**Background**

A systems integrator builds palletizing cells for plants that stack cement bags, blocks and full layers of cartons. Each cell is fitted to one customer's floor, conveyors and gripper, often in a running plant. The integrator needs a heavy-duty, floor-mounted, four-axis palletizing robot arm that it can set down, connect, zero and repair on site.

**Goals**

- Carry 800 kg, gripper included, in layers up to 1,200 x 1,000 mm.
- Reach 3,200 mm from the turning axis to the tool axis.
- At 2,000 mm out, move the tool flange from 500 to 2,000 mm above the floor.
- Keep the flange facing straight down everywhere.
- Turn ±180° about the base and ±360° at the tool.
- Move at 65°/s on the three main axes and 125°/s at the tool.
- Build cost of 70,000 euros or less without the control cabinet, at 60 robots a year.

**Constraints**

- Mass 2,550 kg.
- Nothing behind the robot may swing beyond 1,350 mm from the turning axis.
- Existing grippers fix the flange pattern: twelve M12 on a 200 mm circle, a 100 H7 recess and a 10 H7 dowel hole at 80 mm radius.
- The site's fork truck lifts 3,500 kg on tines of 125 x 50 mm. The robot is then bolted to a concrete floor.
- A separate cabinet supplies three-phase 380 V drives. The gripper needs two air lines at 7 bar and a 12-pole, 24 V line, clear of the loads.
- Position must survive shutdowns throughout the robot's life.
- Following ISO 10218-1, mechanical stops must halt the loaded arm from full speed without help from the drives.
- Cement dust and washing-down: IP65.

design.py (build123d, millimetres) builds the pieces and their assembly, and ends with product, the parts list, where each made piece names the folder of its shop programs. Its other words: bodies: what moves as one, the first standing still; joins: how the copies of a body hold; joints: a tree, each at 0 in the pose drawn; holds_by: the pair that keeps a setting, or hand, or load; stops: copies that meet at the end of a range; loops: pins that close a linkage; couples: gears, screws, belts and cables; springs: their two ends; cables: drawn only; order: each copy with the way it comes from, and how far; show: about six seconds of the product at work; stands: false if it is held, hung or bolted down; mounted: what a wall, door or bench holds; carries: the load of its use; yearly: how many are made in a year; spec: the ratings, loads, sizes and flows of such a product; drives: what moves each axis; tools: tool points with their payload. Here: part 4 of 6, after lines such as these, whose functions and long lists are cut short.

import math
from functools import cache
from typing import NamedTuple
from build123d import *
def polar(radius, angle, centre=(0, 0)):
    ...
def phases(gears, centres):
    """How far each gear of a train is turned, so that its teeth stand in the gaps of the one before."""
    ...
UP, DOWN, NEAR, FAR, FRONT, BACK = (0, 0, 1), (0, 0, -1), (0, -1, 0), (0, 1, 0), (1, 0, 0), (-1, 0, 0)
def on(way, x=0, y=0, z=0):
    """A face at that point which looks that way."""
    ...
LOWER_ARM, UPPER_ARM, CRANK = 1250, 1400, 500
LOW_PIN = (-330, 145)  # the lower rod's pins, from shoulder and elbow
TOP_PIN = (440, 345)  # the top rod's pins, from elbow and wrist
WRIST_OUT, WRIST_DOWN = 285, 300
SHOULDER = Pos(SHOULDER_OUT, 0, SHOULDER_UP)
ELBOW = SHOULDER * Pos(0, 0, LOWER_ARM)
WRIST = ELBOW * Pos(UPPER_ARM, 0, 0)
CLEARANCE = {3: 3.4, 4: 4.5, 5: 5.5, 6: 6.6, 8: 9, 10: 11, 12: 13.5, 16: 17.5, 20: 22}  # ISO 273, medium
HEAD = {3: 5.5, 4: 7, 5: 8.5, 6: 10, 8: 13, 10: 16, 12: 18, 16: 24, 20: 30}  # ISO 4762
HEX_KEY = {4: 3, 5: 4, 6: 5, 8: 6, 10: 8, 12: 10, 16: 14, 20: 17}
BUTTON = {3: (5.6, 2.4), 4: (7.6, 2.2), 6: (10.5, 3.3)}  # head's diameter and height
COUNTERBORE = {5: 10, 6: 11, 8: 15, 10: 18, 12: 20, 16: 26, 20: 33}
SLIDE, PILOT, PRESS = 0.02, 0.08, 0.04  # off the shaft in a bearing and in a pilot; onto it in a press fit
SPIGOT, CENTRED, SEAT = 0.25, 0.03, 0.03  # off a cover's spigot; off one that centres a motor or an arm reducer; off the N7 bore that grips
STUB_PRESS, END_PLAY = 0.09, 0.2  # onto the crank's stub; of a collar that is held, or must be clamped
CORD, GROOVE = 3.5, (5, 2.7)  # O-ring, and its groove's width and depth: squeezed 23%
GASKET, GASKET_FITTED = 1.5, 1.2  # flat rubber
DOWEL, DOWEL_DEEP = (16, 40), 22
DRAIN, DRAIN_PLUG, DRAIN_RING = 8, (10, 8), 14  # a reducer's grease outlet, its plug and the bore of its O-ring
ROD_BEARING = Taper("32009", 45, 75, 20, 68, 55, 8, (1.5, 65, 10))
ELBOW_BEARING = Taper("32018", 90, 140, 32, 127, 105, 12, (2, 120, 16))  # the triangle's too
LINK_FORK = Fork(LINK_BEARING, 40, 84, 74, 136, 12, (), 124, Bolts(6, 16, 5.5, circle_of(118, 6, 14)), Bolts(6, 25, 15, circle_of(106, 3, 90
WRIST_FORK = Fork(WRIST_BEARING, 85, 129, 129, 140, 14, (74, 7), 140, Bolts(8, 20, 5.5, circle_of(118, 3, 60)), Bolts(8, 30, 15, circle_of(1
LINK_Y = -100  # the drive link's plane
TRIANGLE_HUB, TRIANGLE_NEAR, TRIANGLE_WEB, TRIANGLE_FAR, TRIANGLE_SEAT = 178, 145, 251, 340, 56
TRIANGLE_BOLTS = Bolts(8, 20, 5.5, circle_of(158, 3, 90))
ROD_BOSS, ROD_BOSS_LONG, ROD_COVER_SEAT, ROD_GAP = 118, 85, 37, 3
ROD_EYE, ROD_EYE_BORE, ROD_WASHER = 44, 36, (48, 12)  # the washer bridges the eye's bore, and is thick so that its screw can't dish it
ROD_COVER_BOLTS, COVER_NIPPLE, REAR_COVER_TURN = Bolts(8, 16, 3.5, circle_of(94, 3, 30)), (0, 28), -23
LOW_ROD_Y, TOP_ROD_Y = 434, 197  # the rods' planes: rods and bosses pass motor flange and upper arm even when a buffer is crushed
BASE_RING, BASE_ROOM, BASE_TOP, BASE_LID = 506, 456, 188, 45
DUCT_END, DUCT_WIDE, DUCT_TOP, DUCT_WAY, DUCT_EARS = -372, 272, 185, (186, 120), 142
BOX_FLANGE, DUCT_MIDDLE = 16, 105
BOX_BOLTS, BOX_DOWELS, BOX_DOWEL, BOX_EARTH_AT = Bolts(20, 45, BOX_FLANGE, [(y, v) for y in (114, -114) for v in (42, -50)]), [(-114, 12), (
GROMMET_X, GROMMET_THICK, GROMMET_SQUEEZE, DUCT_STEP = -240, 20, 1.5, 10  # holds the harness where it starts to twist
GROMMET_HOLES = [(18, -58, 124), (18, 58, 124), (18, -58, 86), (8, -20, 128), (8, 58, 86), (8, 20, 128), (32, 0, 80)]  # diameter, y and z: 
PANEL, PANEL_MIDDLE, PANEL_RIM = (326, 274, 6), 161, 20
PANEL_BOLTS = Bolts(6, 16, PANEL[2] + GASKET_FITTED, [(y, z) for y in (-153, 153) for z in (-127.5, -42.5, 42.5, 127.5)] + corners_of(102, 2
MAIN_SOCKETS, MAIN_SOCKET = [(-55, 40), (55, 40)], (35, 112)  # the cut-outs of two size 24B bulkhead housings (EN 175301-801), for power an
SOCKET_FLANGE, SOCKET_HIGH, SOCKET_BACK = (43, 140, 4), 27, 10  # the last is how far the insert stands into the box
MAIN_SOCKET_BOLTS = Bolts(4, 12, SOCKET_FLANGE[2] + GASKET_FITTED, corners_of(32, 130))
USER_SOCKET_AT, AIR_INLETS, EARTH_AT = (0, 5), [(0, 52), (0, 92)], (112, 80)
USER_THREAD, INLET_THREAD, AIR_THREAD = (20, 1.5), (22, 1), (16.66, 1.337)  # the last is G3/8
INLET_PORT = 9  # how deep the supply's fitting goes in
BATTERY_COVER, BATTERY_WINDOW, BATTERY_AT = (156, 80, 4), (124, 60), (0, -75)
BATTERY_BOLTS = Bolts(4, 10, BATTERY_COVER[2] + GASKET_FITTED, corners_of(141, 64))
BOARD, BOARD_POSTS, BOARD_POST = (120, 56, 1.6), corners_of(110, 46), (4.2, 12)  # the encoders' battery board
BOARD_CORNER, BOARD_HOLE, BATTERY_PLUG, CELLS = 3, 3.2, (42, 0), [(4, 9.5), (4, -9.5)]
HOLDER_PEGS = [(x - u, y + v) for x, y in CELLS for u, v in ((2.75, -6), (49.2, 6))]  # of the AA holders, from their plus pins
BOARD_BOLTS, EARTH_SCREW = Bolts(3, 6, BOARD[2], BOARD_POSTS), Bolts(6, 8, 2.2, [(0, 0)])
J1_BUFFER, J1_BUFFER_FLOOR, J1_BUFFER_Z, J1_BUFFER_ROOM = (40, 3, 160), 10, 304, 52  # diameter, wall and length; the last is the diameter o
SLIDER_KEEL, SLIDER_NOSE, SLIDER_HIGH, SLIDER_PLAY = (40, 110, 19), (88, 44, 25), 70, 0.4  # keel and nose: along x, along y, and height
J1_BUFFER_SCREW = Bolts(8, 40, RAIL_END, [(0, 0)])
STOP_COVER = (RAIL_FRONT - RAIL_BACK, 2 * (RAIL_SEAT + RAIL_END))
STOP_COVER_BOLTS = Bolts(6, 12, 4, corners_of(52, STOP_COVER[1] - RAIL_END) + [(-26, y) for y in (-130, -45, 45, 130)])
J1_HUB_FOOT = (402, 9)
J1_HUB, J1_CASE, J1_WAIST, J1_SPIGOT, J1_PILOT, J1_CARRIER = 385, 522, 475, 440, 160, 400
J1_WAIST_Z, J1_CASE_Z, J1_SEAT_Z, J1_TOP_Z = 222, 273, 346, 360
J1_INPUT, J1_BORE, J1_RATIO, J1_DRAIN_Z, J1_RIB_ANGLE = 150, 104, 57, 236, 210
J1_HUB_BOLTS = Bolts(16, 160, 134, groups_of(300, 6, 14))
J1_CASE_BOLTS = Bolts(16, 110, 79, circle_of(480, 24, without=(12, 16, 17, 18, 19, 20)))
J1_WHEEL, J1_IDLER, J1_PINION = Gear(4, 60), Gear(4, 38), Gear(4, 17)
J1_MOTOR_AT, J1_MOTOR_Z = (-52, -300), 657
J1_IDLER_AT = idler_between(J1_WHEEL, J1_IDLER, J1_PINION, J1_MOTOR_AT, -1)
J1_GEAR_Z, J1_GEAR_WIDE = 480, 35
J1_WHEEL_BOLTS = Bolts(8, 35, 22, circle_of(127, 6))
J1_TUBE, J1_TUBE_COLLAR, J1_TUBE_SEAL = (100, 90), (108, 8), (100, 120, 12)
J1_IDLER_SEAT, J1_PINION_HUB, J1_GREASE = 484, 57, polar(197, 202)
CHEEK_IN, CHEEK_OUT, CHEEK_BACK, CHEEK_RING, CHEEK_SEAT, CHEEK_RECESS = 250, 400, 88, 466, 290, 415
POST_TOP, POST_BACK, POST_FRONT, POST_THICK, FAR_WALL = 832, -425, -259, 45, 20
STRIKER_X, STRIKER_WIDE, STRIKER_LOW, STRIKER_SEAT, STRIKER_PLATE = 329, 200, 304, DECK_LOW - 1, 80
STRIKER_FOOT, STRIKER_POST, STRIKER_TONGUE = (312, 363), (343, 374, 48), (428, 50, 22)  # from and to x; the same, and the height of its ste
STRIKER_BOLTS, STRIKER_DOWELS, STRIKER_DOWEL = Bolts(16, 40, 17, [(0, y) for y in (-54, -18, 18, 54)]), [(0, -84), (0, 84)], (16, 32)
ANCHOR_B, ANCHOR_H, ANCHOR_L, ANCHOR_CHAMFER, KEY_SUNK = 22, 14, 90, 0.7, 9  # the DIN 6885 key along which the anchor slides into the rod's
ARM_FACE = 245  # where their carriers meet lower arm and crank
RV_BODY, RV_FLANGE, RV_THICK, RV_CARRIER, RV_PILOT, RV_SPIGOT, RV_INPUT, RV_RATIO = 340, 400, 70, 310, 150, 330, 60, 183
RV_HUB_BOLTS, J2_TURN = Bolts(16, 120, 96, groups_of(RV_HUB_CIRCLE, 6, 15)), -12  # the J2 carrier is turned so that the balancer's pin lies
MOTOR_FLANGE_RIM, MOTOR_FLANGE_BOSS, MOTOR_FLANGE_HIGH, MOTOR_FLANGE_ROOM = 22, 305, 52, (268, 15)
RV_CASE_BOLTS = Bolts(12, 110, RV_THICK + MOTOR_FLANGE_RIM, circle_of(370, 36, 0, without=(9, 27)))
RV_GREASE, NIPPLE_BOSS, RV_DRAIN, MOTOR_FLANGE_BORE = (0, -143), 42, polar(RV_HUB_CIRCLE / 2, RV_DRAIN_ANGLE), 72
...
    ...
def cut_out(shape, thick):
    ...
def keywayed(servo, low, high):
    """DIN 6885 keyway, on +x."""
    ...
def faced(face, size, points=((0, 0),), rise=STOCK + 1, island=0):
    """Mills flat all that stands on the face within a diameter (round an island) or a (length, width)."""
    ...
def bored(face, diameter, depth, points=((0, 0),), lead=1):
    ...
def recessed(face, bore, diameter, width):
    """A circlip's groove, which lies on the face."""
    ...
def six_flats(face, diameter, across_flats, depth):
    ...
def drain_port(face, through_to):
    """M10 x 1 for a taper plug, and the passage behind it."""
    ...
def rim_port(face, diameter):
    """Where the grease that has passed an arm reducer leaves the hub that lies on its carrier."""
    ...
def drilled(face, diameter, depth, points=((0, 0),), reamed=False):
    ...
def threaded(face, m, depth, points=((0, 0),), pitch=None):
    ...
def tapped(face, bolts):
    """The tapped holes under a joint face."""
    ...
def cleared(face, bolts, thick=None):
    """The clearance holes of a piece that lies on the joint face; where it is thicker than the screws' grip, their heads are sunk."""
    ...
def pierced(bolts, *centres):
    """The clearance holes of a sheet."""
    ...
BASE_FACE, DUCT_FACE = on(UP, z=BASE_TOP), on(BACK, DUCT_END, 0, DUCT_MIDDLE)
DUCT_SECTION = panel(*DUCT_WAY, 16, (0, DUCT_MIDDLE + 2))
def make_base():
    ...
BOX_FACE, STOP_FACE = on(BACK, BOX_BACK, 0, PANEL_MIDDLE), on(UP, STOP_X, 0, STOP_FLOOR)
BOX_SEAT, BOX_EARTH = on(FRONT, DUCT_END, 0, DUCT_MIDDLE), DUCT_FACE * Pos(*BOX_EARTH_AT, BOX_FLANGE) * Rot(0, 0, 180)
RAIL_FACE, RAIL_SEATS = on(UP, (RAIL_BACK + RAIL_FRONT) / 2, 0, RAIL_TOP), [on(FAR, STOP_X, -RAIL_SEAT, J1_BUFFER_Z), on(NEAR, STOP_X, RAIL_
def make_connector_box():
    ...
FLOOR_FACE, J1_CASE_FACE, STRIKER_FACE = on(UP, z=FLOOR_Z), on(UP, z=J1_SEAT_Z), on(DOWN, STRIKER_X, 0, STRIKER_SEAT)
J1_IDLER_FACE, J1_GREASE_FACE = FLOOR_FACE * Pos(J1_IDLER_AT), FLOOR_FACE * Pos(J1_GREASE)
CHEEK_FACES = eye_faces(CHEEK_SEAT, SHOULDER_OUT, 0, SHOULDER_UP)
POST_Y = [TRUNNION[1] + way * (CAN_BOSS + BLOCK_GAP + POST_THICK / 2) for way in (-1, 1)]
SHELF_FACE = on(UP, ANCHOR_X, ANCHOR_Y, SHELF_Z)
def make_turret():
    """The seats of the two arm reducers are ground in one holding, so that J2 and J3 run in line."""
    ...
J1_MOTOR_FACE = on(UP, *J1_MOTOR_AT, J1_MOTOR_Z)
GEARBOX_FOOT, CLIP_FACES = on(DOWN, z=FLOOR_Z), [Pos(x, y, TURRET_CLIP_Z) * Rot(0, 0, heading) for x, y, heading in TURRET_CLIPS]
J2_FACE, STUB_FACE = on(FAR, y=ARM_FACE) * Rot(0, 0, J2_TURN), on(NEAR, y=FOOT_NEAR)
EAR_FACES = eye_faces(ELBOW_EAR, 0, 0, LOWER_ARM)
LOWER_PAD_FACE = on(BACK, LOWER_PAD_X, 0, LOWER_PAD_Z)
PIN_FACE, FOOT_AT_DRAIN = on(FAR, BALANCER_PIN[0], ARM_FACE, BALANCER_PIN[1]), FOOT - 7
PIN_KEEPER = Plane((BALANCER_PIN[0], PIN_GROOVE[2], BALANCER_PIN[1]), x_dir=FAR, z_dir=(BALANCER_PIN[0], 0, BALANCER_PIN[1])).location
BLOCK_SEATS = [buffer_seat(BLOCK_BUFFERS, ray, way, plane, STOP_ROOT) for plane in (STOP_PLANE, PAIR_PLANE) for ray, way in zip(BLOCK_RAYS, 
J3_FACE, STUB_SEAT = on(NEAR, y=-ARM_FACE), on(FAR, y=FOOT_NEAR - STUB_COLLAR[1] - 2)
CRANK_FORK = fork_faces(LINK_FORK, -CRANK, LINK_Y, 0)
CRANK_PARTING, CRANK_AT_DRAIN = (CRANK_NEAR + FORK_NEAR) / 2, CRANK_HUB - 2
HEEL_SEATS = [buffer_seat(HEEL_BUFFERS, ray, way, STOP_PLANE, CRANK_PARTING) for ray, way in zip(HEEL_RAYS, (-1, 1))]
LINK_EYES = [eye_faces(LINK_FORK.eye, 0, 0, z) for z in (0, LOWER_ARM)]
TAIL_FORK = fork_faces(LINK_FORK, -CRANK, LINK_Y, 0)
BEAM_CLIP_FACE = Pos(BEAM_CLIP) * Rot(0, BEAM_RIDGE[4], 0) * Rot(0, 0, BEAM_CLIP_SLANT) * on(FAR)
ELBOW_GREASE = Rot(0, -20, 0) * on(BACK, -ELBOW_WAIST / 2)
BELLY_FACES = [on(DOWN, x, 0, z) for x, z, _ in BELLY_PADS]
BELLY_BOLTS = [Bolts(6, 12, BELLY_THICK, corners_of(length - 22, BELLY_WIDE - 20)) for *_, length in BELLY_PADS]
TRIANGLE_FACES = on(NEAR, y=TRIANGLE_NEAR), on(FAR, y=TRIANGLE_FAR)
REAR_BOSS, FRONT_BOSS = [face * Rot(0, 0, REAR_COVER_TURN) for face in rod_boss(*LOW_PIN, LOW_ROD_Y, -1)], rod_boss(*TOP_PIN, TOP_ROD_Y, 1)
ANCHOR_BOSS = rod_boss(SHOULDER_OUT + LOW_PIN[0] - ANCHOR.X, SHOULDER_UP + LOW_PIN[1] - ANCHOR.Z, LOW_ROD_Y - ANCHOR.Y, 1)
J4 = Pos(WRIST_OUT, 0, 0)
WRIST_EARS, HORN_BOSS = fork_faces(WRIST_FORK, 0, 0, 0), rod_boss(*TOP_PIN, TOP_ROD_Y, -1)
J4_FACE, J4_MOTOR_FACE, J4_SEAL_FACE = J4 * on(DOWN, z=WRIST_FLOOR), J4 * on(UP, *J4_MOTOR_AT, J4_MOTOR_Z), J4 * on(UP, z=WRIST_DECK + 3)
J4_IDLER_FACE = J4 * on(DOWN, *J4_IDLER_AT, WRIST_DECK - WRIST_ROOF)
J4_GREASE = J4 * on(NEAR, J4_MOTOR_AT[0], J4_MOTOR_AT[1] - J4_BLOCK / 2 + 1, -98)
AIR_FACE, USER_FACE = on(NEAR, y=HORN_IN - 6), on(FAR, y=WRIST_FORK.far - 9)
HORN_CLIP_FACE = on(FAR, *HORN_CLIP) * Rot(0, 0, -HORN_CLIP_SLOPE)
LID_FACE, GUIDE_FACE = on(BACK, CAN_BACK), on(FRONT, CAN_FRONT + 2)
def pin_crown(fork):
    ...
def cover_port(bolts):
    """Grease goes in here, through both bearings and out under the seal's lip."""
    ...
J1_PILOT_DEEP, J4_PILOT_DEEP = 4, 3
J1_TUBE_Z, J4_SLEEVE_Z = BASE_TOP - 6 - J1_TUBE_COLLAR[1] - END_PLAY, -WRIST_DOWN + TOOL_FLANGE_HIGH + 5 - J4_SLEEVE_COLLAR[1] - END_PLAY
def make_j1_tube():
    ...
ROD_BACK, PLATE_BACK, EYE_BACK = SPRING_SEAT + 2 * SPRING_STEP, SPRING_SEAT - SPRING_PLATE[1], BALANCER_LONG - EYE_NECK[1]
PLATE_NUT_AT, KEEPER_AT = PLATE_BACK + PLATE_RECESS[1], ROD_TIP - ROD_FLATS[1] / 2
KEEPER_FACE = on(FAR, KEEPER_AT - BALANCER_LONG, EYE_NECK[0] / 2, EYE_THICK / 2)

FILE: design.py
def make_balancer_eye():
    (wide, long), end, top = EYE_NECK, on(BACK, -EYE_NECK[1], 0, EYE_THICK / 2), Pos(0, 0, EYE_THICK)
    seat = (EYE_THICK + EYE_BEARING[2]) / 2
    with BuildSketch() as shape:
        Circle(EYE_ROUND / 2)
        Rectangle(long + 2, wide, align=(Align.MAX, Align.CENTER))
        fillet(shape.vertices().filter_by(lambda v: -EYE_ROUND / 2 < v.X < 0), 20)
    with BuildPart() as eye:
        cut_out(shape.sketch, EYE_THICK)
        faced(end, (wide + 10, EYE_THICK + 10))
        bored(top, EYE_BEARING[1] - SEAT, seat)
        bored(top * Pos(0, 0, -seat), EYE_SHOULDER, EYE_THICK - seat + 0.5, lead=0)
        recessed(Pos(0, 0, seat), EYE_BEARING[1], *EYE_GROOVE)
        threaded(end, ROD_THREAD[0], ROD_TIP - EYE_BACK + 4, pitch=ROD_THREAD[1])
        threaded(KEEPER_FACE, KEEPER_SCREW[0], KEEPER_SCREW[1] + 4)
    return eye.part


# Pin, collar and bush stand along y, with z = 0 in the middle of the eye
PIN_NECK, PIN_SEAT, PIN_END = EYE_BEARING[2] / 2, EYE_BEARING[2] / 2 + PIN_COLLAR, ARM_FACE - END_PLAY - TRUNNION[1]
PIN_TIP, PIN_TOP = PIN_END - 2, FOOT_LUG_Y - TRUNNION[1] - 2 - PIN_HEAD[1]


def make_balancer_pin():
    """Screwed into its bush with 300 N m, it clamps the bearing's inner ring and the collar. It is drawn inward and out of the foot's window, with both drives in place."""
    (m, pitch), (root, wide, y), land, journal = ROD_THREAD, PIN_GROOVE, PIN_LAND - SLIDE, EYE_BEARING[0] - SLIDE
    step = PIN_SEAT + PIN_BUSH_SEAT - 3
    with BuildPart() as pin:
        turned([(0, PIN_TOP), (land, PIN_TOP, 2), (land, -PIN_NECK, 1), (journal, -PIN_NECK), (journal, step, 1.5), (m, step), (m, PIN_TIP, 1.5), (0, PIN_TIP)])
        screw_cut(m, pitch, PIN_TIP, step)
        necked(root, land, y - TRUNNION[1] - wide / 2, y - TRUNNION[1] + wide / 2)
        six_flats(on(DOWN, z=PIN_TOP), land, *PIN_HEAD)
        threaded(on(DOWN, z=PIN_TOP), 10, 18)  # for a puller
    return pin.part


def make_pin_collar():
    with BuildPart() as collar:
        turned([(EYE_BEARING[0] + 0.1, PIN_NECK, 1), (PIN_LAND, PIN_NECK, 0.3), (PIN_LAND, PIN_SEAT, 0.3), (EYE_BEARING[0] + 0.1, PIN_SEAT, 0.3)])
    return collar.part


def make_pin_bush():
    """Pressed into the lower arm's far wall; the J2 carrier lies over its flange."""
    (flange, thick), floor = PIN_BUSH_FLANGE, PIN_SEAT + PIN_BUSH_SEAT
    with BuildPart() as bush:
        turned([(0, floor), (EYE_BEARING[0] + CENTRED, floor), (EYE_BEARING[0] + CENTRED, PIN_SEAT, 0.5), (PIN_LAND + PRESS, PIN_SEAT, 1), (PIN_LAND + PRESS, PIN_END - thick), (flange - SPIGOT, PIN_END - thick, 0.3), (flange - SPIGOT, PIN_END, 0.5), (0, PIN_END)])
        threaded(Pos(0, 0, PIN_END), ROD_THREAD[0], PIN_END - floor + 4, pitch=ROD_THREAD[1])
    return bush.part


def make_balancer_lid():
    """Carries no load: the jack nut meets the guide before the spring plate could reach it."""
    spigot = CAN_BORE - 8 - SPIGOT
    with BuildPart() as lid:
        turned([(0, CAN_LID / 2), (spigot - 16, CAN_LID / 2), (spigot - 16, -4, 0.5), (spigot, -4, 1), (spigot, 0), (CAN_RIM, 0, 0.5), (CAN_RIM, CAN_LID, 3), (0, CAN_LID)])
        cleared(Location(), CAN_BOLTS, CAN_LID)
        drilled(Pos(0, 0, CAN_LID), 5, CAN_LID + 5, [(0, 100)])  # vent
    return lid.part


# ======== End stops


def make_buffer():
    (outer, wall, long), floor, hole = BUFFER, BUFFER_SCREW.grip, CLEARANCE[BUFFER_SCREW.m]
    with BuildPart() as buffer:
        turned([(hole, 0), (outer, 0, 0.5), (outer, long, 0.5), (outer - 2 * wall, long, 0.3), (outer - 2 * wall, floor), (hole, floor)])
    return buffer.part


def make_j1_buffer():
    """The chamfer at its mouth starts the first fold."""
    outer, wall, long = J1_BUFFER
    with BuildPart() as buffer:
        turned([(0, 0), (outer, 0, 0.5), (outer, long, 1.5), (outer - 2 * wall, long, 0.3), (outer - 2 * wall, J1_BUFFER_FLOOR), (0, J1_BUFFER_FLOOR)])
        tapped(on(DOWN), J1_BUFFER_SCREW)
    return buffer.part


def make_striker():
    """Its underside is z = 0. Its post is round about J1, and passes the slider's nose."""
    (back, front), (inner, outer, step), (tip, wide, high) = STRIKER_FOOT, STRIKER_POST, STRIKER_TONGUE
    seat, long = STRIKER_SEAT - STRIKER_LOW, STRIKER_WIDE + 30
    with BuildSketch() as shape:
        Circle(outer)
        add(panel(tip - back, STRIKER_WIDE, 4, ((tip + back) / 2, 0)), mode=Mode.INTERSECT)
        add(panel(tip - inner, wide, 4, ((tip + inner) / 2, 0)))
        fillet(shape.vertices().filter_by(lambda v: abs(v.Y) < wide and front < v.X < outer), 10)
    with BuildPart() as striker:
        cut_out(shape.sketch, STRIKER_PLATE)
        faced(Pos((back + tip) / 2, 0, seat), (tip - back + 10, long))
        faced(Pos((front + tip + 10) / 2, 0, step), (tip + 10 - front, long), rise=seat - step + 1)
        faced(Pos((outer + tip + 10) / 2, 0, high), (tip + 10 - outer, long), rise=step - high + 1)
        faced(on(DOWN, (back - 10 + inner) / 2, 0, seat - STRIKER_BOLTS.grip), (inner - back + 10, long), rise=seat - STRIKER_BOLTS.grip + 1)
        drilled(Pos(STRIKER_X, 0, seat), CLEARANCE[STRIKER_BOLTS.m], STRIKER_BOLTS.grip + 1, STRIKER_BOLTS.points)
        drilled(Pos(STRIKER_X, 0, seat), STRIKER_DOWEL[0] + 0.1, STRIKER_BOLTS.grip + 1, STRIKER_DOWELS, reamed=True)
    return striker.part


def make_stop_slider():
    """Its keel runs in the rail and passes under the buffers, which its head meets."""
    (wide, long, high), (reach, nose, thick) = SLIDER_KEEL, SLIDER_NOSE
    half, under, beside = (wide - SLIDER_PLAY) / 2, SLIDER_HIGH - thick, (long - nose) / 2 + 10
    with BuildSketch() as shape:
        RectangleRounded(wide + 4, long, 4)
        add(panel(reach, nose + 4, 14, (reach / 2, 0)))
    with BuildPart() as slider:
        cut_out(shape.sketch, SLIDER_HIGH)
        faced(on(DOWN, half + reach / 2, 0, under), (reach, long + 30), rise=under + 1)
        faced(on(DOWN, -half - 12, 0, high + 5), (24, long + 30), rise=high + 6)
        faced(on(UP, (reach - wide / 2) / 2, 0, high), (reach + wide / 2 + 30, beside), [(0, way * (nose + beside) / 2) for way in (-1, 1)], SLIDER_HIGH - high + 1)
    return slider.part


def make_stop_cover():
    return cover(STOP_COVER, 5, STOP_COVER_BOLTS)


# ======== Plate and sheet


def make_panel():
    face = Pos(0, 0, PANEL[2])
    with BuildSketch() as shape:
        RectangleRounded(*PANEL[:2], 8)
        add([pierced(PANEL_BOLTS), panel(*MAIN_SOCKET, 3, *MAIN_SOCKETS), panel(*BATTERY_WINDOW, 3, BATTERY_AT)], mode=Mode.SUBTRACT)
    with BuildPart() as sheet:
        cut_out(shape.sketch, PANEL[2])
        for at in spots(face, MAIN_SOCKETS):
            threaded(at, MAIN_SOCKET_BOLTS.m, PANEL[2] + 2, MAIN_SOCKET_BOLTS.points)
        threaded(face, USER_THREAD[0], PANEL[2] + 4, [USER_SOCKET_AT], USER_THREAD[1])
        threaded(face, INLET_THREAD[0], PANEL[2] + 3, AIR_INLETS, INLET_THREAD[1])
        threaded(face, EARTH_SCREW.m, PANEL[2] + 3, [EARTH_AT])
        threaded(face * Pos(BATTERY_AT), BATTERY_BOLTS.m, PANEL[2] + 2, BATTERY_BOLTS.points)
    return sheet.part


def make_battery_cover():
    """Carries the battery board, so that the cells are changed with the panel shut and the controller on."""
    with BuildPart() as sheet:
        cut_out(panel(*BATTERY_COVER[:2], 8) - pierced(BATTERY_BOLTS), BATTERY_COVER[2])
        drilled(Pos(0, 0, BATTERY_COVER[2]), BOARD_POST[0], BATTERY_COVER[2] + 1, BOARD_POSTS, reamed=True)
    return sheet.part


def gasket(size, window, bolts):
    with BuildSketch() as shape:
        RectangleRounded(*size, 8)
        add([panel(*window, 3), pierced(bolts)], mode=Mode.SUBTRACT)
    with BuildPart() as sheet:
        cut_out(shape.sketch, GASKET)
    return sheet.part


def make_panel_gasket():
    return gasket(PANEL[:2], [side - 2 * PANEL_RIM for side in PANEL[:2]], PANEL_BOLTS)


def make_battery_gasket():
    return gasket(BATTERY_COVER[:2], BATTERY_WINDOW, BATTERY_BOLTS)


def make_harness_grommet():
    """Each lead goes in through a slit, which the duct squeezes shut."""
    with BuildSketch() as shape:
        add(grown(DUCT_SECTION, GROMMET_SQUEEZE))
        for diameter, y, z in GROMMET_HOLES:
            with Locations(Pos(y, z) * Rot(0, 0, 90 if z > DUCT_MIDDLE else -90)):
                Circle(diameter / 2, mode=Mode.SUBTRACT)
                Rectangle(DUCT_WAY[1], 0.6, align=(Align.MIN, Align.CENTER), mode=Mode.SUBTRACT)
    with BuildPart() as grommet:
        cut_out(shape.sketch, GROMMET_THICK)
    return grommet.part


def cover(size, radius, bolts, *posts):
    with BuildSketch() as shape:
        RectangleRounded(*size, radius)
        add(pierced(bolts._replace(points=[*bolts.points, *posts])), mode=Mode.SUBTRACT)
    with BuildPart() as sheet:
        cut_out(shape.sketch, bolts.grip)
    return sheet.part


def make_hatch():
    return cover(HATCH, 25, HATCH_BOLTS)


def make_lower_cover():
    return cover(LOWER_PAD, 12, LOWER_COVER_BOLTS, (CLIP_HOLE, 0))


def make_belly_cover():
    return cover((BELLY_PADS[0][2], BELLY_WIDE), 8, BELLY_BOLTS[0], BELLY_POST)


def make_wrist_cover():
    return cover((BELLY_PADS[1][2], BELLY_WIDE), 8, BELLY_BOLTS[1])


def make_pointer():
    with BuildPart() as pointer:
        cut_out(outline(POINTER) - pierced(POINTER_BOLTS), POINTER_BOLTS.grip)
    return pointer.part


def make_zero_mark():
    """The pointer stands over its notch when J4 is at zero."""
    with BuildSketch() as shape:
        RectangleRounded(*MARK, 2)
        add([pierced(MARK_BOLTS), outline([(-3, MARK[1] / 2 + 1), (0, MARK[1] / 2 - 4), (3, MARK[1] / 2 + 1)])], mode=Mode.SUBTRACT)
    with BuildPart() as mark:
        cut_out(shape.sketch, MARK_BOLTS.grip)
    return mark.part


def make_battery_board():
    with BuildPart() as board:
        with BuildSketch():
            RectangleRounded(*BOARD[:2], BOARD_CORNER)
            add([disc(BOARD_HOLE, *BOARD_POSTS), disc(2.4, *HOLDER_PEGS)], mode=Mode.SUBTRACT)
        extrude(amount=BOARD[2])
    return board.part


# ======== Bought parts


def round_part(profile, *hollows):
    with BuildPart() as part:
        add(revolved(profile))
        if hollows:
            add(list(hollows), mode=Mode.SUBTRACT)
    return part.part


def make_ring(bore, outer, low, high):
    return round_part([(bore, low), (outer, low), (outer, high), (bore, high)])


def make_screw(bolts):
    """ISO 4762"""
    m, head = bolts.m, HEAD[bolts.m]
    return round_part([(0, -bolts.length), (m, -bolts.length, min(0.1 * m, 0.6)), (m, 0), (head, 0), (head, m, 0.1 * m), (0, m)], hexagon(HEX_KEY[m], 0.45 * m, m))


def make_button_screw(bolts):
    """ISO 7380, and the pan head of ISO 7045 at M3"""
    m, (head, high) = bolts.m, BUTTON[bolts.m]
    with BuildPart() as screw:
        with BuildSketch(Plane.XZ):
            with BuildLine():
                Polyline((head / 5, high), (0, high), (0, -bolts.length), (m * 0.4, -bolts.length), (m / 2, m / 10 - bolts.length), (m / 2, 0), (head / 2, 0), (head / 2, high * 0.15))
                RadiusArc((head / 2, high * 0.15), (head / 5, high), -head * 0.6)
            make_face()
        revolve(axis=Axis.Z)
        add(hexagon(m * 0.6, high * 0.35, high), mode=Mode.SUBTRACT)
    return screw.part


def make_set_screw(m, length):
    """ISO 4026"""
    return round_part([(0, -length), (m, -length, 0.15 * m), (m, 0, 0.1 * m), (0, 0)], hexagon(m / 2, -0.6 * m, 0))


def make_circlip():
    """DIN 472, as it sits in its groove."""
    (thick, wide, gap), outer = EYE_CIRCLIP, EYE_GROOVE[0] / 2
    with BuildPart() as ring:
        with BuildSketch():
            Circle(outer)
            add(disc(2 * outer - 1.8 * wide, (0, -0.1 * wide)), mode=Mode.SUBTRACT)
            Rectangle(gap, 2 * outer, align=(Align.CENTER, Align.MAX), mode=Mode.SUBTRACT)
            add(disc(3, *[polar(outer - 0.4 * wide, angle) for angle in (257, 283)]), mode=Mode.SUBTRACT)
        extrude(amount=thick)
    return ring.part


def make_dowel(diameter, length):
    return round_part([(0, 0), (diameter, 0, diameter / 10), (diameter, length, diameter / 10), (0, length)])


def make_hard_dowel(diameter, length):
    """ISO 8734, m6"""
    return make_dowel(diameter + 0.015, length)


def raceway(bearing, z):
    return bearing.outer - 0.41 * (bearing.outer - bearing.bore) + z / 2


def make_cup(b):
    """A taper roller bearing's outer ring, with its back on z = 0."""
    return round_part([(raceway(b, 0), 0), (b.outer, 0, 1), (b.outer, 0.76 * b.width), (raceway(b, 0.76 * b.width), 0.76 * b.width)])


def make_cone(b):
    """Its inner ring with the rollers and their cage, which stands out past the outer ring's back."""
    low, high, rise, cage = 0.12 * b.width, 0.8 * b.width, b.outer - b.bore, raceway(b, 0) - 2
    return round_part([(b.bore, 0, 0.5), (cage - 5, 0), (cage - 5, -0.1 * b.width), (cage, -0.1 * b.width), (cage, low), (raceway(b, low) - 0.08, low), (raceway(b, high) - 0.08, high),
                       (b.bore + 0.45 * rise, high), (b.bore + 0.45 * rise, b.width), (b.bore, b.width, 1)])


def make_race(sizes, outside):
    """One ring of a ball or spherical roller bearing. What rolls is drawn as a rib on the inner one, and the seals with the outer one."""
    bore, outer, width = sizes
    land, rib, lip = (bore + share * (outer - bore) for share in (0.3, 0.6, 0.75))
    low, high = 0.3 * width, 0.7 * width
    if outside:
        return round_part([(outer, 0, 0.6), (outer, width, 0.6), (lip, width), (lip, width - 0.8), (land + 0.1, width - 0.8), (land + 0.1, high + 0.05), (rib + 0.1, high + 0.05), (rib + 0.1, low - 0.05), (land + 0.1, low - 0.05),
                           (land + 0.1, 0.8), (lip, 0.8), (lip, 0)])
    return round_part([(bore, 0, 0.6), (land, 0), (land, low), (rib, low), (rib, high), (land, high), (land, width), (bore, width, 0.6)])


def make_seal(shaft, outer, width, outward=False):
    """DIN 3760, with the air on z = 0. Its lip points to the grease, or outward, where it keeps dust out and lets spent grease pass."""
    lip = shaft + 0.45 * width
    profile = [(lip, 0), (outer, 0, 0.5), (outer, -width, 0.5), (outer - 0.28 * (outer - shaft), -width), (outer - 0.28 * (outer - shaft), -0.28 * width), (lip + 0.2 * width, -0.28 * width),
               (lip + 0.2 * width, -0.95 * width), (lip, -0.95 * width), (shaft - PILOT, -0.72 * width), (lip, -0.28 * width)]
    return round_part([(d, -width - z if outward else z, *chamfer_by) for d, z, *chamfer_by in profile])


def make_pivot_seal(b):
    return make_seal(b.land, b.outer, b.seal, outward=True)


def make_plate_nut():
    """DIN 985; its polyamide ring is drawn with it"""
    flats, high = PLATE_NUT
    with BuildPart() as nut:
        add([hexagon(flats, 0, 0.7 * high), revolved([(0, 0), (flats - 1, 0), (flats - 1, high, 3), (0, high)])])
        add(straight(disc(ROD_THREAD[0]), 0, high), mode=Mode.SUBTRACT)
    return nut.part


def make_anchor_key():
    with BuildPart() as key:
        with BuildSketch():
            SlotOverall(ANCHOR_L, ANCHOR_B)
        extrude(amount=ANCHOR_H)
        chamfer(key.faces().sort_by(Axis.Z)[0].edges() + key.faces().sort_by(Axis.Z)[-1].edges(), ANCHOR_CHAMFER)
    return key.part


def make_lock_nut(b):
    """The sizes of DIN 981. It sets the taper bearings' preload, and its polyamide ring keeps it set; the ring is drawn with the nut"""
    _, outer, high = b.nut
    with BuildPart() as nut:
        add(revolved([(b.bore - SLIDE, 0), (b.land, 0), (outer, 2.5), (outer, high, 0.5), (b.bore - SLIDE, high)]))
        with PolarLocations(outer / 2, 4):
            Box(6, 7, 3 * high, mode=Mode.SUBTRACT)
    return nut.part


def make_o_ring(bore, cord=CORD):
    with BuildPart() as ring:
        Torus((bore + cord) / 2, cord / 2)
    return ring.part

def make_laid_ring(shape):
    """An O-ring as it lies in a groove along the shape's edge."""
    path = shape.wire()
    with BuildPart() as ring:
        with BuildSketch(Plane(path @ 0, z_dir=path % 0)):
            Circle(CORD / 2)
        sweep(path=path)
    return ring.part


def kidney(bolts):
    """The line round the first of a carrier's three groups of screws, whose holes come from the grease."""
    x, y = bolts.points[0]
    with BuildSketch() as line:
        SlotArc(CenterArc((0, 0), math.hypot(x, y), math.degrees(math.atan2(y, x)), -2 * math.degrees(math.atan2(y, x)), mode=Mode.PRIVATE), COUNTERBORE[bolts.m])
    return line.sketch


def in_threes(face):
    return [face * Rot(0, 0, 120 * post) for post in range(3)]


def kidney_grooves(face, bolts):
    groove = straight(grown(kidney(bolts), GROOVE[0] / 2) - grown(kidney(bolts), -GROOVE[0] / 2), -GROOVE[1], 0)
    add([place * groove for place in in_threes(face)], mode=Mode.SUBTRACT)


def o_ring_groove(face, bore):
    add(face * tube(bore, bore + 2 * GROOVE[0], -GROOVE[1], 0), mode=Mode.SUBTRACT)


def tube_groove(face, outer):
    """The step in a reducer's bore for the O-ring round the cable tube."""
    add(face * straight(disc(outer + 2 * GROOVE[1]), -GROOVE[0], 0), mode=Mode.SUBTRACT)


def make_grease_nipple():
    """DIN 71412 A"""
    with BuildPart() as nipple:
        add(revolved([(2, -5.5), (10, -5.5, 0.5), (10, 0), (5, 3), (4.5, 6), (6.5, 8), (4, 10.5), (2, 10.5)]))
        add(hexagon(11, 0, 3))
    return nipple.part


def make_screw_plug(m, length, collar, high, key):
    """DIN 908"""
    return round_part([(0, -length), (m, -length, 0.5), (m, 0), (collar, 0), (collar, high, 0.5), (0, high)], hexagon(key, high - key, high))


def servo_room(servo):
    """The frame's inside: its diameter, where it begins and ends, and where the winding ends."""
    return servo.frame - 2 * SERVO_WALL, servo.bolts.grip + 4, servo.length - SERVO_WALL, round(0.68 * servo.length)


def make_motor_frame(servo):
    """The flange's face is z = 0 and the shaft points to -z; the corners are notched for the screws' key."""
    room, low, high, _ = servo_room(servo)
    (cap, cap_high), notch = servo.cap, HEAD[servo.bolts.m] / 2 + 2
    with BuildPart() as frame:
        add(straight(panel(servo.frame, servo.frame, servo.frame / 14), 0, servo.length))
        chamfer(frame.edges().group_by(Axis.Z)[-1], 2)
        for face, size, proud in servo.covers:
            add(face * drafted(panel(*size, 8) if isinstance(size, tuple) else disc(size), 0, proud, 2, 0))
        with PolarLocations(math.hypot(*servo.bolts.points[0]) + (50 - notch) * math.sqrt(2), 4, 45, rotate=False):
            add(straight(panel(100, 100, notch), servo.bolts.grip, servo.length + cap_high), mode=Mode.SUBTRACT)
        for z in (low + 14, round(0.7 * servo.length)):  # seams of the end shield and the brake's housing
            add(straight(panel(servo.frame + 2, servo.frame + 2, 1) - panel(servo.frame - 2, servo.frame - 2, 1), z, z + 2), mode=Mode.SUBTRACT)
        add(revolved([(0, -4), (servo.spigot - CENTRED, -4, 0.5), (servo.spigot - CENTRED, 2), (0, 2)]))
        add(revolved([(0, high), (cap, high), (cap, servo.length + cap_high, 4), (0, servo.length + cap_high)]))
        for plug, at in servo.sockets:
            side = plug.m / 2 + 1
            add(at * straight(panel(side + plug.outer / 2 + 4, 2 * side, 5, ((plug.outer / 2 + 4 - side) / 2, 0)), -2 * side, 0))
            add(at * tube(plug.m - 6, plug.m, 0, SOCKET_LONG))
        add(revolved([(0, -4), (servo.shaft + 5.1, -4), (servo.shaft + 5.1, low), (room, low), (room, high), (servo.shaft + 0.1, high), (servo.shaft + 0.1, servo.length), (cap - 20, servo.length),
                      (cap - 20, servo.length + cap_high - 6), (0, servo.length + cap_high - 6)]), mode=Mode.SUBTRACT)
        add(straight(pierced(servo.bolts), 0, servo.bolts.grip), mode=Mode.SUBTRACT)
        for face, m, points in servo.heads:
            add([at * sunk_head for at in spots(face, points) for sunk_head in (tube(HEAD[m], HEAD[m] + 2, -3, 0), hexagon(HEX_KEY[m], -3, 0))], mode=Mode.SUBTRACT)
    return frame.part


def make_stator(servo):
    room, low, _, end = servo_room(servo)
    bore = round(0.6 * room)
    return round_part([(bore + 10, low + 4, 4), (room - 14, low + 4, 4), (room - 14, low + 26), (room, low + 26), (room, end - 22), (room - 14, end - 22), (room - 14, end, 4), (bore + 10, end, 4),
                       (bore + 10, end - 22), (bore, end - 22), (bore, low + 26), (bore + 10, low + 26)])


def make_rotor(servo, screw=None):
    room, low, _, end = servo_room(servo)
    core, shaft, (wide, proud) = round(0.6 * room) - 1.5, servo.shaft, servo.key
    with BuildPart() as rotor:
        add(revolved([(0, -servo.reach), (shaft, -servo.reach, 1), (shaft, -4), (shaft + 5, -4), (shaft + 5, low + 0.1), (shaft + 14, low + 0.1), (shaft + 14, low + 26), (core, low + 26), (core, end - 22), (shaft, end - 22),
                      (shaft, servo.length - 1), (10, servo.length - 1), (10, servo.length + 16), (0, servo.length + 16)]))
        add(along(panel(wide, servo.key_end - 12, wide / 2 - 0.1, (0, -(servo.key_end + 12) / 2)), 0, shaft / 2 + proud))  # DIN 6885 key
        if screw:
            tapped(on(DOWN, z=-servo.reach), screw)
    return rotor.part


def make_brake(servo):
    room, _, high, end = servo_room(servo)
    outer = round(0.85 * room)
    return round_part([(servo.shaft + 0.4, end + 14), (outer, end + 14), (outer, end + 22), (outer - 20, end + 22), (outer - 20, end + 26), (outer, end + 26), (outer, high), (servo.shaft + 6, high), (servo.shaft + 6, end + 26), (servo.shaft + 0.4, end + 26)])


def make_encoder(servo):
    return round_part([(10.2, servo.length), (56, servo.length), (56, servo.length + 24, 2), (0, servo.length + 24), (0, servo.length + 17), (10.2, servo.length + 17)])


def make_plug(plug):
    """Stands on the socket's shoulder."""
    d, long = plug.outer, plug.length
    return round_part([(plug.m, 0), (d, 0, 1), (d, 0.35 * long, 1), (d - 5, 0.35 * long), (d - 5, 0.78 * long, 1), (0.7 * d, 0.78 * long), (0.7 * d, long, 1.5), (0, long), (0, SOCKET_LONG + 1), (plug.m, SOCKET_LONG + 1)])


RV_FACE, RV_SEAT = on(DOWN, z=ARM_FACE - CHEEK_SEAT), MOTOR_FLANGE_HIGH + RV_THICK
RV_CASE_RING, J1_CASE_RING, J4_CASE_RING = RV_SPIGOT + 6, J1_SPIGOT + 6, J4_SPIGOT + 2  # the O-rings' bores
J1_TUBE_RING, J4_SLEEVE_RING = J1_TUBE[0] - 1, J4_SLEEVE[0] - 1
J1_FOOT, J1_TUBE_STEP = on(DOWN, z=BASE_TOP), on(DOWN, z=BASE_TOP - 6)
RV_PORT = on(DOWN, *RV_DRAIN, ARM_FACE - CHEEK_SEAT)  # each outlet lies beyond the cycloid discs, seen from the nipple
J1_PORT, J4_PORT = on(FAR, 0, J1_WAIST / 2, J1_DRAIN_Z), on(FAR, 0, J4_CASE / 2, J4_DRAIN_Z)


def make_arm_reducer_case():
    """z = 0 lies on the cheek's seat."""
    bore, low = RV_CARRIER + 0.2, CHEEK_IN - CHEEK_SEAT
    with BuildPart() as case:
        add(revolved([(bore, low), (RV_BODY - CENTRED, low, 1), (RV_BODY - CENTRED, 0), (RV_FLANGE, 0, 1), (RV_FLANGE, RV_THICK, 1), (RV_SPIGOT - CENTRED, RV_THICK), (RV_SPIGOT - CENTRED, RV_THICK + 5, 1), (bore, RV_THICK + 5),
                      (bore, 50), (bore + 8, 50), (bore + 8, -10), (bore, -10)]))
        add(straight(pierced(RV_CASE_BOLTS), 0, RV_THICK), mode=Mode.SUBTRACT)
        o_ring_groove(Pos(0, 0, RV_THICK), RV_CASE_RING)
    return case.part


def make_arm_reducer_carrier():
    """With the cycloid discs, crankshafts and main bearings."""
    low, top, bore = ARM_FACE - CHEEK_SEAT, RV_THICK + 2, RV_INPUT + 0.2
    with BuildPart() as carrier:
        add(revolved([(0, low - 6), (RV_PILOT - CENTRED, low - 6, 1), (RV_PILOT - CENTRED, low), (RV_CARRIER, low, 1), (RV_CARRIER, -9.9), (RV_CARRIER + 8, -9.9), (RV_CARRIER + 8, 49.9), (RV_CARRIER, 49.9), (RV_CARRIER, top, 1),
                      (bore, top), (bore, 0.1), (bore + 10, 0.1), (bore + 10, -10.1), (0, -10.1)]))
        cleared(Pos(0, 0, low), RV_HUB_BOLTS, top - low)
        kidney_grooves(RV_FACE, RV_HUB_BOLTS)
        drilled(RV_PORT, DRAIN, -low)
        o_ring_groove(RV_PORT, DRAIN_RING)
    return carrier.part


def make_arm_reducer_input():
    top, floor = RV_SEAT - 5, RV_SEAT - ARM_SERVO.reach - 1
    with BuildPart() as shaft:
        add(revolved([(0, -10), (RV_INPUT + 10, -10), (RV_INPUT + 10, 0), (RV_INPUT - PILOT, 0), (RV_INPUT - PILOT, top, 1), (ARM_SERVO.shaft + SLIDE, top, 0.5), (ARM_SERVO.shaft + SLIDE, floor), (0, floor)]))
        keywayed(ARM_SERVO, RV_SEAT - ARM_SERVO.key_end - 2, top)
    return shaft.part


def make_j1_reducer_hub():
    """Stands on the base; with the cycloid discs, crankshafts and main bearings."""
    top, bore = J1_TOP_Z - 4, J1_INPUT + 0.2
    with BuildPart() as hub:
        add(revolved([(J1_BORE - 3, BASE_TOP - 6), (J1_PILOT - 2 * PILOT, BASE_TOP - 6, 1), (J1_PILOT - 2 * PILOT, BASE_TOP), (J1_HUB_FOOT[0], BASE_TOP, 1), (J1_HUB_FOOT[0], BASE_TOP + J1_HUB_FOOT[1], 2),
                      (J1_HUB, BASE_TOP + J1_HUB_FOOT[1]), (J1_HUB, J1_WAIST_Z + 2), (J1_CARRIER, J1_WAIST_Z + 2), (J1_CARRIER, 250.1),
                      (J1_CARRIER + 8, 250.1), (J1_CARRIER + 8, 329.9), (J1_CARRIER, 329.9), (J1_CARRIER, top, 1), (bore, top), (bore, 310.1), (bore + 10, 310.1), (bore + 10, 299.9), (J1_BORE - 3, 299.9)]))
        cleared(BASE_FACE, J1_HUB_BOLTS, top - BASE_TOP)
        kidney_grooves(J1_FOOT, J1_HUB_BOLTS)
        tube_groove(J1_TUBE_STEP, J1_TUBE[0])
    return hub.part


def make_j1_reducer_case():
    bore = J1_CARRIER + 0.2
    with BuildPart() as case:
        add(revolved([(bore, J1_WAIST_Z), (J1_WAIST, J1_WAIST_Z, 2), (J1_WAIST, J1_CASE_Z), (J1_CASE, J1_CASE_Z, 2), (J1_CASE, J1_SEAT_Z, 1), (J1_SPIGOT - 2 * PILOT, J1_SEAT_Z), (J1_SPIGOT - 2 * PILOT, J1_TOP_Z, 1), (bore, J1_TOP_Z),
                      (bore, 330), (bore + 8, 330), (bore + 8, 250), (bore, 250)]))
        with Locations(Rot(0, 0, J1_RIB_ANGLE)):
            for diameter, low, high in ((J1_WAIST, J1_WAIST_Z + 2, J1_CASE_Z), (J1_CASE, J1_CASE_Z + 2, J1_SEAT_Z - 2)):
                add(straight(panel(14, 36, 5, (diameter / 2 - 2, 0)), low, high))
        tapped(J1_CASE_FACE, J1_CASE_BOLTS)
        o_ring_groove(J1_CASE_FACE, J1_CASE_RING)
        drain_port(J1_PORT, (J1_WAIST - J1_CARRIER) / 2)
    return case.part


def hollow_input(outer, bore, low, face, bolts):
    with BuildPart() as sleeve:
        add(revolved([(bore, low), (outer + 10, low), (outer + 10, low + 10), (outer - PILOT, low + 10), (outer - PILOT, face.position.Z, 0.5), (bore, face.position.Z, 0.5)]))
        tapped(face, bolts)
    return sleeve.part


J1_WHEEL_FACE, J4_WHEEL_FACE = on(UP, z=J1_GEAR_Z + J1_PILOT_DEEP), on(UP, z=J4_GEAR_Z + J4_PILOT_DEEP)
POINTER_FACE, TOOL_FACE = on(NEAR, 0, POINTER_Y, POINTER_Z), on(DOWN, z=TOOL_FLANGE_HIGH - WRIST_DOWN)


def make_j1_reducer_input():
    return hollow_input(J1_INPUT, J1_BORE, 300, J1_WHEEL_FACE, J1_WHEEL_BOLTS)


def make_j4_reducer_input():
    return hollow_input(J4_INPUT, J4_BORE, -215, J4_WHEEL_FACE, J4_WHEEL_BOLTS)


def make_j4_reducer_case():
    low, bore = WRIST_FLOOR - J4_CASE_THICK, J4_CARRIER + 0.2
    with BuildPart() as case:
        add(revolved([(bore, low), (J4_CASE, low, 1), (J4_CASE, WRIST_FLOOR, 1), (J4_SPIGOT - 2 * PILOT, WRIST_FLOOR), (J4_SPIGOT - 2 * PILOT, WRIST_FLOOR + 17, 1), (bore, WRIST_FLOOR + 17), (bore, -210), (bore + 6, -210), (bore + 6, -255), (bore, -255)]))
        add(straight(pierced(J4_CASE_BOLTS), low, WRIST_FLOOR), mode=Mode.SUBTRACT)
        o_ring_groove(Pos(0, 0, WRIST_FLOOR), J4_CASE_RING)
        drain_port(J4_PORT, (J4_CASE - J4_CARRIER) / 2)
        faced(POINTER_FACE * Pos(0, -25), (64, 120))
        tapped(POINTER_FACE, POINTER_BOLTS)
    return case.part


def make_j4_reducer_carrier():
    low, top, bore = TOOL_FACE.position.Z, WRIST_FLOOR + 16, J4_INPUT + 0.2
    with BuildPart() as carrier:
        add(revolved([(J4_SLEEVE[0] + 1, low + 5), (TOOL_PILOT, low + 5), (TOOL_PILOT, low, 0.5), (J4_CARRIER, low, 1), (J4_CARRIER, -254.9), (J4_CARRIER + 6, -254.9), (J4_CARRIER + 6, -210.1), (J4_CARRIER, -210.1), (J4_CARRIER, top, 1),
                      (bore, top), (bore, -204.9), (bore + 10, -204.9), (bore + 10, -215.1), (J4_SLEEVE[0] + 1, -215.1)]))
        tapped(TOOL_FACE, TOOL_BOLTS)
        tube_groove(TOOL_FACE * Pos(0, 0, -5), J4_SLEEVE[0])
    return carrier.part


def make_spring(outer, wire, seat):
    return make_ring(outer - 2 * wire, outer, 0, CAN_FRONT - CAN_END - seat)


def make_main_socket():
    """A bulkhead housing with its insert, and the lever that latches the cable's hood, which lies open towards +x."""
    (wide, long, thick), insert = SOCKET_FLANGE, [side - 2 for side in MAIN_SOCKET]
    collar, floor = MAIN_SOCKET[1] + 4, SOCKET_HIGH - 15
    with BuildPart() as socket:
        add([straight(panel(wide, long, 5), 0, thick), straight(panel(wide, collar, 5), 0, SOCKET_HIGH), straight(panel(*insert, 3), -SOCKET_BACK - PANEL[2] - GASKET_FITTED, 0)])
        add(straight(panel(*insert, 2), floor, SOCKET_HIGH), mode=Mode.SUBTRACT)
        with GridLocations(12, 8, 2, 12):
            add(straight(disc(2.5), floor, floor + 10))
        for way in (-1, 1):
            add(through(outline([(-6, 10, 3), (46, 12, 3), (46, 22, 3), (-6, 24, 3)]), *sorted((way * (collar / 2 - 1), way * (collar / 2 + 2.5)))))
        add(through(disc(9, (40, 17)), -collar / 2, collar / 2))
        add(straight(pierced(MAIN_SOCKET_BOLTS), 0, thick), mode=Mode.SUBTRACT)
    return socket.part


def make_socket_gasket():
    with BuildPart() as sheet:
        extrude(panel(*SOCKET_FLANGE[:2], 5) - panel(*MAIN_SOCKET, 3) - pierced(MAIN_SOCKET_BOLTS), GASKET)
    return sheet.part


def make_user_socket():
    return round_part([(0, -10), (USER_THREAD[0], -10, 1), (USER_THREAD[0], 0), (28, 0), (28, 4, 1), (16, 4), (16, -3), (0, -3)])


def make_air_inlet():
    """A bulkhead union: G3/8 outside, 12 mm tube inside."""
    with BuildPart() as inlet:
        add(revolved([(9, INLET_PORT - PANEL[2] - 3), (AIR_THREAD[0], INLET_PORT - PANEL[2] - 3), (AIR_THREAD[0], -PANEL[2] - 3), (INLET_THREAD[0], -PANEL[2] - 3, 0.5), (INLET_THREAD[0], 0), (20, 0), (20, 28, 1), (12, 28), (12, 9), (9, 9)]))
        add(hexagon(26, 0, 8) - straight(disc(12), 0, 8))
    return inlet.part


def make_air_elbow():
    with BuildPart() as elbow:
        add([revolved([(0, -8), (AIR_THREAD[0], -8, 0.8), (AIR_THREAD[0], 0), (18, 0), (18, 28.5, 3), (0, 28.5)]), hexagon(20, 0, 6), on(BACK, z=18) * straight(disc(20), 0, 30)])
        add([straight(disc(8.4), -8, 21), on(BACK, z=18) * revolved([(0, 0), (8, 0), (8, 12), (12, 12), (12, 30), (0, 30)])], mode=Mode.SUBTRACT)
    return elbow.part


def make_earth_lug():
    with BuildPart() as lug:
        add(straight(disc(12) + panel(18, 7, 1, (-11, 0)) - disc(6.4), 0, 1.5))
        add(on(BACK, -12, 0, 3.5) * tube(5, 7, 0, 10))
    return lug.part


def clip_middle(bundle):
    return -bundle / 2 - CLIP_TAB, bundle / 2 + CLIP_WALL


def make_clip(bundle):
    """A rubber-lined P-clip with its screw on z; the bundle runs along x."""
    y, z = clip_middle(bundle)
    with BuildSketch() as shape:
        add(disc(2 * z, (y, z + 0.01)))
        add(outline([(y, 0), (7.5, 0), (7.5, CLIP_WALL), (y, CLIP_WALL)]))
        add(disc(bundle, (y, z)), mode=Mode.SUBTRACT)
    with BuildPart() as clip:
        add(along(shape.sketch, -CLIP_WIDE / 2, CLIP_WIDE / 2))
        add(straight(disc(6.4), 0, CLIP_WALL), mode=Mode.SUBTRACT)
    return clip.part


def make_clip_post():
    with BuildPart() as post:
        add(hexagon(10, 0, CLIP_POST))
        tapped(on(DOWN), POST_SCREW)
        tapped(Pos(0, 0, CLIP_POST), CLIP_SCREW)
    return post.part


# ======== Where the pieces stand


def placed(piece, *places):
    return [place * piece for group in places for place in (group if isinstance(group, list) else [group])]


def screws(bolts, *faces, make=make_screw):
    return placed(make(bolts), *[heads(face, bolts) for face in faces])


def sunk(faces, depth):
    return [face * Pos(0, 0, -depth) for face in faces]


def moved(frame, faces):
    return [frame * face for face in faces]


J1_PHASE = phases([J1_WHEEL, J1_IDLER, J1_PINION], [(0, 0), J1_IDLER_AT, J1_MOTOR_AT])
J4_PHASE = phases([J4_WHEEL, J4_IDLER, J4_PINION], [(0, 0), J4_IDLER_AT, J4_MOTOR_AT])
J1_ROTOR, J4_MOTOR, J4_AXIS = J1_MOTOR_FACE * Rot(0, 0, J1_PHASE[2]), WRIST * J4_MOTOR_FACE, WRIST * J4
J4_ROTOR, J4_IDLER_PIN = J4_MOTOR * Rot(0, 0, J4_PHASE[2]), WRIST * J4_IDLER_FACE
J1_IDLER_PLACE, J4_IDLER_PLACE = Pos(*J1_IDLER_AT, J1_IDLER_SEAT), J4_AXIS * Pos(*J4_IDLER_AT, J4_GEAR_Z + 2)
ARM_MOTORS, FLANGE_FACES = sunk(CHEEK_FACES, -RV_SEAT), sunk(CHEEK_FACES, -RV_THICK)  # near (J3), then far (J2)
CARRIERS, NIPPLES_DOWN = [CHEEK_FACES[0], CHEEK_FACES[1] * Rot(0, 0, J2_TURN)], [FLANGE_FACES[0], FLANGE_FACES[1] * Rot(0, 0, 180)]
SOCKETS = [(plug, motor * at) for servo, motor in ((J1_SERVO, J1_MOTOR_FACE), (ARM_SERVO, ARM_MOTORS[1]), (ARM_SERVO, ARM_MOTORS[0]), (J4_SERVO, J4_MOTOR)) for plug, at in servo.sockets]
FLANGE = J4_AXIS * Pos(0, 0, -WRIST_DOWN)
LINK, LOW_ROD_AT, TOP_ROD_AT = SHOULDER * Pos(-CRANK, LINK_Y, 0), SHOULDER * Pos(LOW_PIN[0], LOW_ROD_Y, LOW_PIN[1]), ELBOW * Pos(TOP_PIN[0], TOP_ROD_Y, TOP_PIN[1])
LINK_PINS, LINK_SEATS = [LINK * on(FAR, z=z) for z in (0, LOWER_ARM)], moved(LINK, [face for faces in LINK_EYES for face in faces])
LINK_EARS, LINK_CAPS = [SHOULDER * CRANK_FORK[0], ELBOW * TAIL_FORK[0]], [SHOULDER * CRANK_FORK[1], ELBOW * TAIL_FORK[1]]
ROD_BOSSES = [moved(SHELF_FACE, ANCHOR_BOSS), moved(ELBOW, REAR_BOSS), moved(ELBOW, FRONT_BOSS), moved(WRIST, HORN_BOSS)]
ROD_PINS, ROD_COVERS = zip(*ROD_BOSSES)
ROD_SEATS = [seat for inner, outer in ROD_BOSSES for seat in (inner * Pos(0, 0, -ROD_BEARING.seat), outer * Pos(0, 0, -ROD_COVER_SEAT))]
ROD_ENDS = sunk(ROD_PINS, -ROD_GAP - ROD_EYE)
TRIANGLE_SEATS = [ELBOW * TRIANGLE_FACES[0] * Pos(0, 0, -ELBOW_BEARING.seat), ELBOW * TRIANGLE_FACES[1] * Pos(0, 0, -TRIANGLE_SEAT)]
BALANCER = Pos(TRUNNION)
BALANCER_AXIS, BALANCER_EYE = BALANCER * on(FRONT), BALANCER * on(NEAR, BALANCER_LONG, EYE_THICK / 2)
GUIDE_AT, EYE_BEARING_AT = BALANCER * GUIDE_FACE, BALANCER_EYE * Pos(0, 0, (EYE_THICK - EYE_BEARING[2]) / 2)
BUFFERS, PIN_AT = moved(SHOULDER, BLOCK_SEATS + HEEL_SEATS), BALANCER * on(FAR, BALANCER_LONG)
KEEPERS = [BALANCER * Pos(KEEPER_AT, 0, ROD_FLATS[0] / 2), SHOULDER * PIN_KEEPER * Pos(0, 0, PIN_GROOVE[0] / 2)]
NIPPLES = [*[face * Pos(*RV_GREASE, MOTOR_FLANGE_HIGH) for face in NIPPLES_DOWN], WRIST * J4_GREASE, J1_GREASE_FACE, *[pin * on(DOWN, z=-pin_crown(LINK_FORK)) for pin in LINK_PINS], WRIST * on(NEAR, y=-pin_crown(WRIST_FORK)),
           ELBOW * ELBOW_GREASE, ELBOW * TRIANGLE_FACES[1] * cover_port(TRIANGLE_BOLTS), *[face * cover_port(ROD_COVER_BOLTS) for face in ROD_COVERS]]
DRAINS = [J1_PORT, SHOULDER * rim_port(J2_FACE, FOOT_AT_DRAIN), SHOULDER * rim_port(J3_FACE, CRANK_AT_DRAIN), J4_AXIS * J4_PORT]
BLOCKS = [Pos(TRUNNION[0], y, TRUNNION[2]) * Rot(0, 0, turn) * on(NEAR, y=POST_THICK / 2) for y, turn in zip(POST_Y, (0, 180))]
TRUNNIONS = sunk(BLOCKS, -POST_THICK)
PANEL_FACE = BOX_FACE * Pos(0, 0, GASKET_FITTED)
BATTERY_FACE, PANEL_INSIDE = PANEL_FACE * Pos(*BATTERY_AT, PANEL[2]), PANEL_FACE * Rot(0, 180, 0)
BOARD_FACE = BATTERY_FACE * Pos(0, 0, BATTERY_BOLTS.grip - BOARD_POST[1]) * Rot(180, 0, 0)
SOCKET_FACES = [face * Rot(0, 0, turn) for face, turn in zip(spots(PANEL_FACE, MAIN_SOCKETS, PANEL[2]), (180, 0))]
EARTHS = [PANEL_FACE * Pos(EARTH_AT) * Rot(180, 0, 0), BOX_EARTH]
ELBOW_COVER_FACE = SHOULDER * EAR_FACES[0] * Pos(0, 0, END_PLAY)
STUB_BEARING_AT = SHOULDER * STUB_FACE * Pos(0, 0, -2 - STUB_BEARING[2])
CLIP_POSTS = [SHOULDER * LOWER_PAD_FACE * Pos(CLIP_HOLE, 0) * Rot(180, 0, 0) * Rot(0, 0, -90), ELBOW * BELLY_FACES[0] * Pos(BELLY_POST) * Rot(0, 180, 0)]

CLIPS = [CLIP_FACES[0], *sunk(CLIP_POSTS, -CLIP_POST), ELBOW * BEAM_CLIP_FACE, WRIST * HORN_CLIP_FACE, *CLIP_FACES[1:]]  # five for the arm's bundle, then one for each motor on the turret


if __name__ == "__main__":
    assembly = Compound(children=[
        Pos() * make_base(),  # Base-1
        Pos() * make_connector_box(),  # Connector box-1
        *screws(BOX_BOLTS, DUCT_FACE),  # Box screw
        *placed(make_hard_dowel(*BOX_DOWEL), spots(DUCT_FACE, BOX_DOWELS, -DOWEL_DEEP)),  # Box dowel
        on(FRONT, GROMMET_X - GROMMET_THICK) * make_harness_grommet(),  # Harness grommet-1
        BOX_FACE * make_panel_gasket(),  # Panel gasket-1
        PANEL_FACE * make_panel(),  # Panel-1
        *screws(PANEL_BOLTS, BOX_FACE, make=make_button_screw),  # Panel screw
        *placed(make_socket_gasket(), SOCKET_FACES),  # Socket gasket
        *placed(make_main_socket(), sunk(SOCKET_FACES, -GASKET_FITTED)),  # Main socket
        *screws(MAIN_SOCKET_BOLTS, *SOCKET_FACES, make=make_button_screw),  # Socket screw
        *placed(make_user_socket(), spots(PANEL_FACE, [USER_SOCKET_AT], PANEL[2]), WRIST * USER_FACE * Pos(HORN_SOCKET[0], -HORN_SOCKET[1])),  # User socket
        *placed(make_air_inlet(), spots(PANEL_INSIDE, AIR_INLETS)),  # Air inlet
        *placed(make_earth_lug(), EARTHS),  # Earth lug
        *placed(make_ring(6.4, 11, 1.5, EARTH_SCREW.grip), EARTHS),  # Earth washer
        *screws(EARTH_SCREW, *EARTHS),  # Earth screw
        BATTERY_FACE * make_battery_gasket(),  # Battery gasket-1
        BATTERY_FACE * Pos(0, 0, GASKET_FITTED) * make_battery_cover(),  # Battery cover-1
        *screws(BATTERY_BOLTS, BATTERY_FACE, make=make_button_screw),  # Battery cover screw
        *placed(make_ring(3, BOARD_POST[0], 0, BOARD_POST[1]), spots(BOARD_FACE, BOARD_POSTS, -BOARD_POST[1])),  # Board post
        BOARD_FACE * make_battery_board(),  # Battery board-1
        *screws(BOARD_BOLTS, BOARD_FACE, make=make_button_screw),  # Board screw
        STOP_FACE * Pos(0, 0, 0.05) * make_stop_slider(),  # Stop slider-1
        *placed(make_j1_buffer(), RAIL_SEATS),  # J1 buffer
        *screws(J1_BUFFER_SCREW, *[face * Rot(180, 0, 0) for face in RAIL_SEATS]),  # J1 buffer screw
        RAIL_FACE * make_stop_cover(),  # Stop cover-1
        *screws(STOP_COVER_BOLTS, RAIL_FACE, make=make_button_screw),  # Stop cover screw
        *placed(make_buffer(), BUFFERS),  # Buffer
        *screws(BUFFER_SCREW, *BUFFERS),  # Buffer screw

        Pos(0, 0, J1_TUBE_Z) * make_j1_tube(),  # J1 cable tube-1
        Pos() * make_j1_reducer_hub(),  # J1 reducer hub-1
        Pos() * make_j1_reducer_case(),  # J1 reducer case-1
        Pos() * make_j1_reducer_input(),  # J1 reducer input-1
        *placed(make_laid_ring(kidney(J1_HUB_BOLTS)), sunk(in_threes(J1_FOOT), GROOVE[1] / 2)),  # Hub O-ring
        J1_TUBE_STEP * Pos(0, 0, -GROOVE[0] / 2) * make_o_ring(J1_TUBE_RING),  # J1 tube O-ring-1
        J1_CASE_FACE * Pos(0, 0, -GROOVE[1] / 2) * make_o_ring(J1_CASE_RING),  # J1 O-ring-1
        *screws(J1_HUB_BOLTS, BASE_FACE),  # J1 hub screw
        Pos() * make_turret(),  # Turret-1
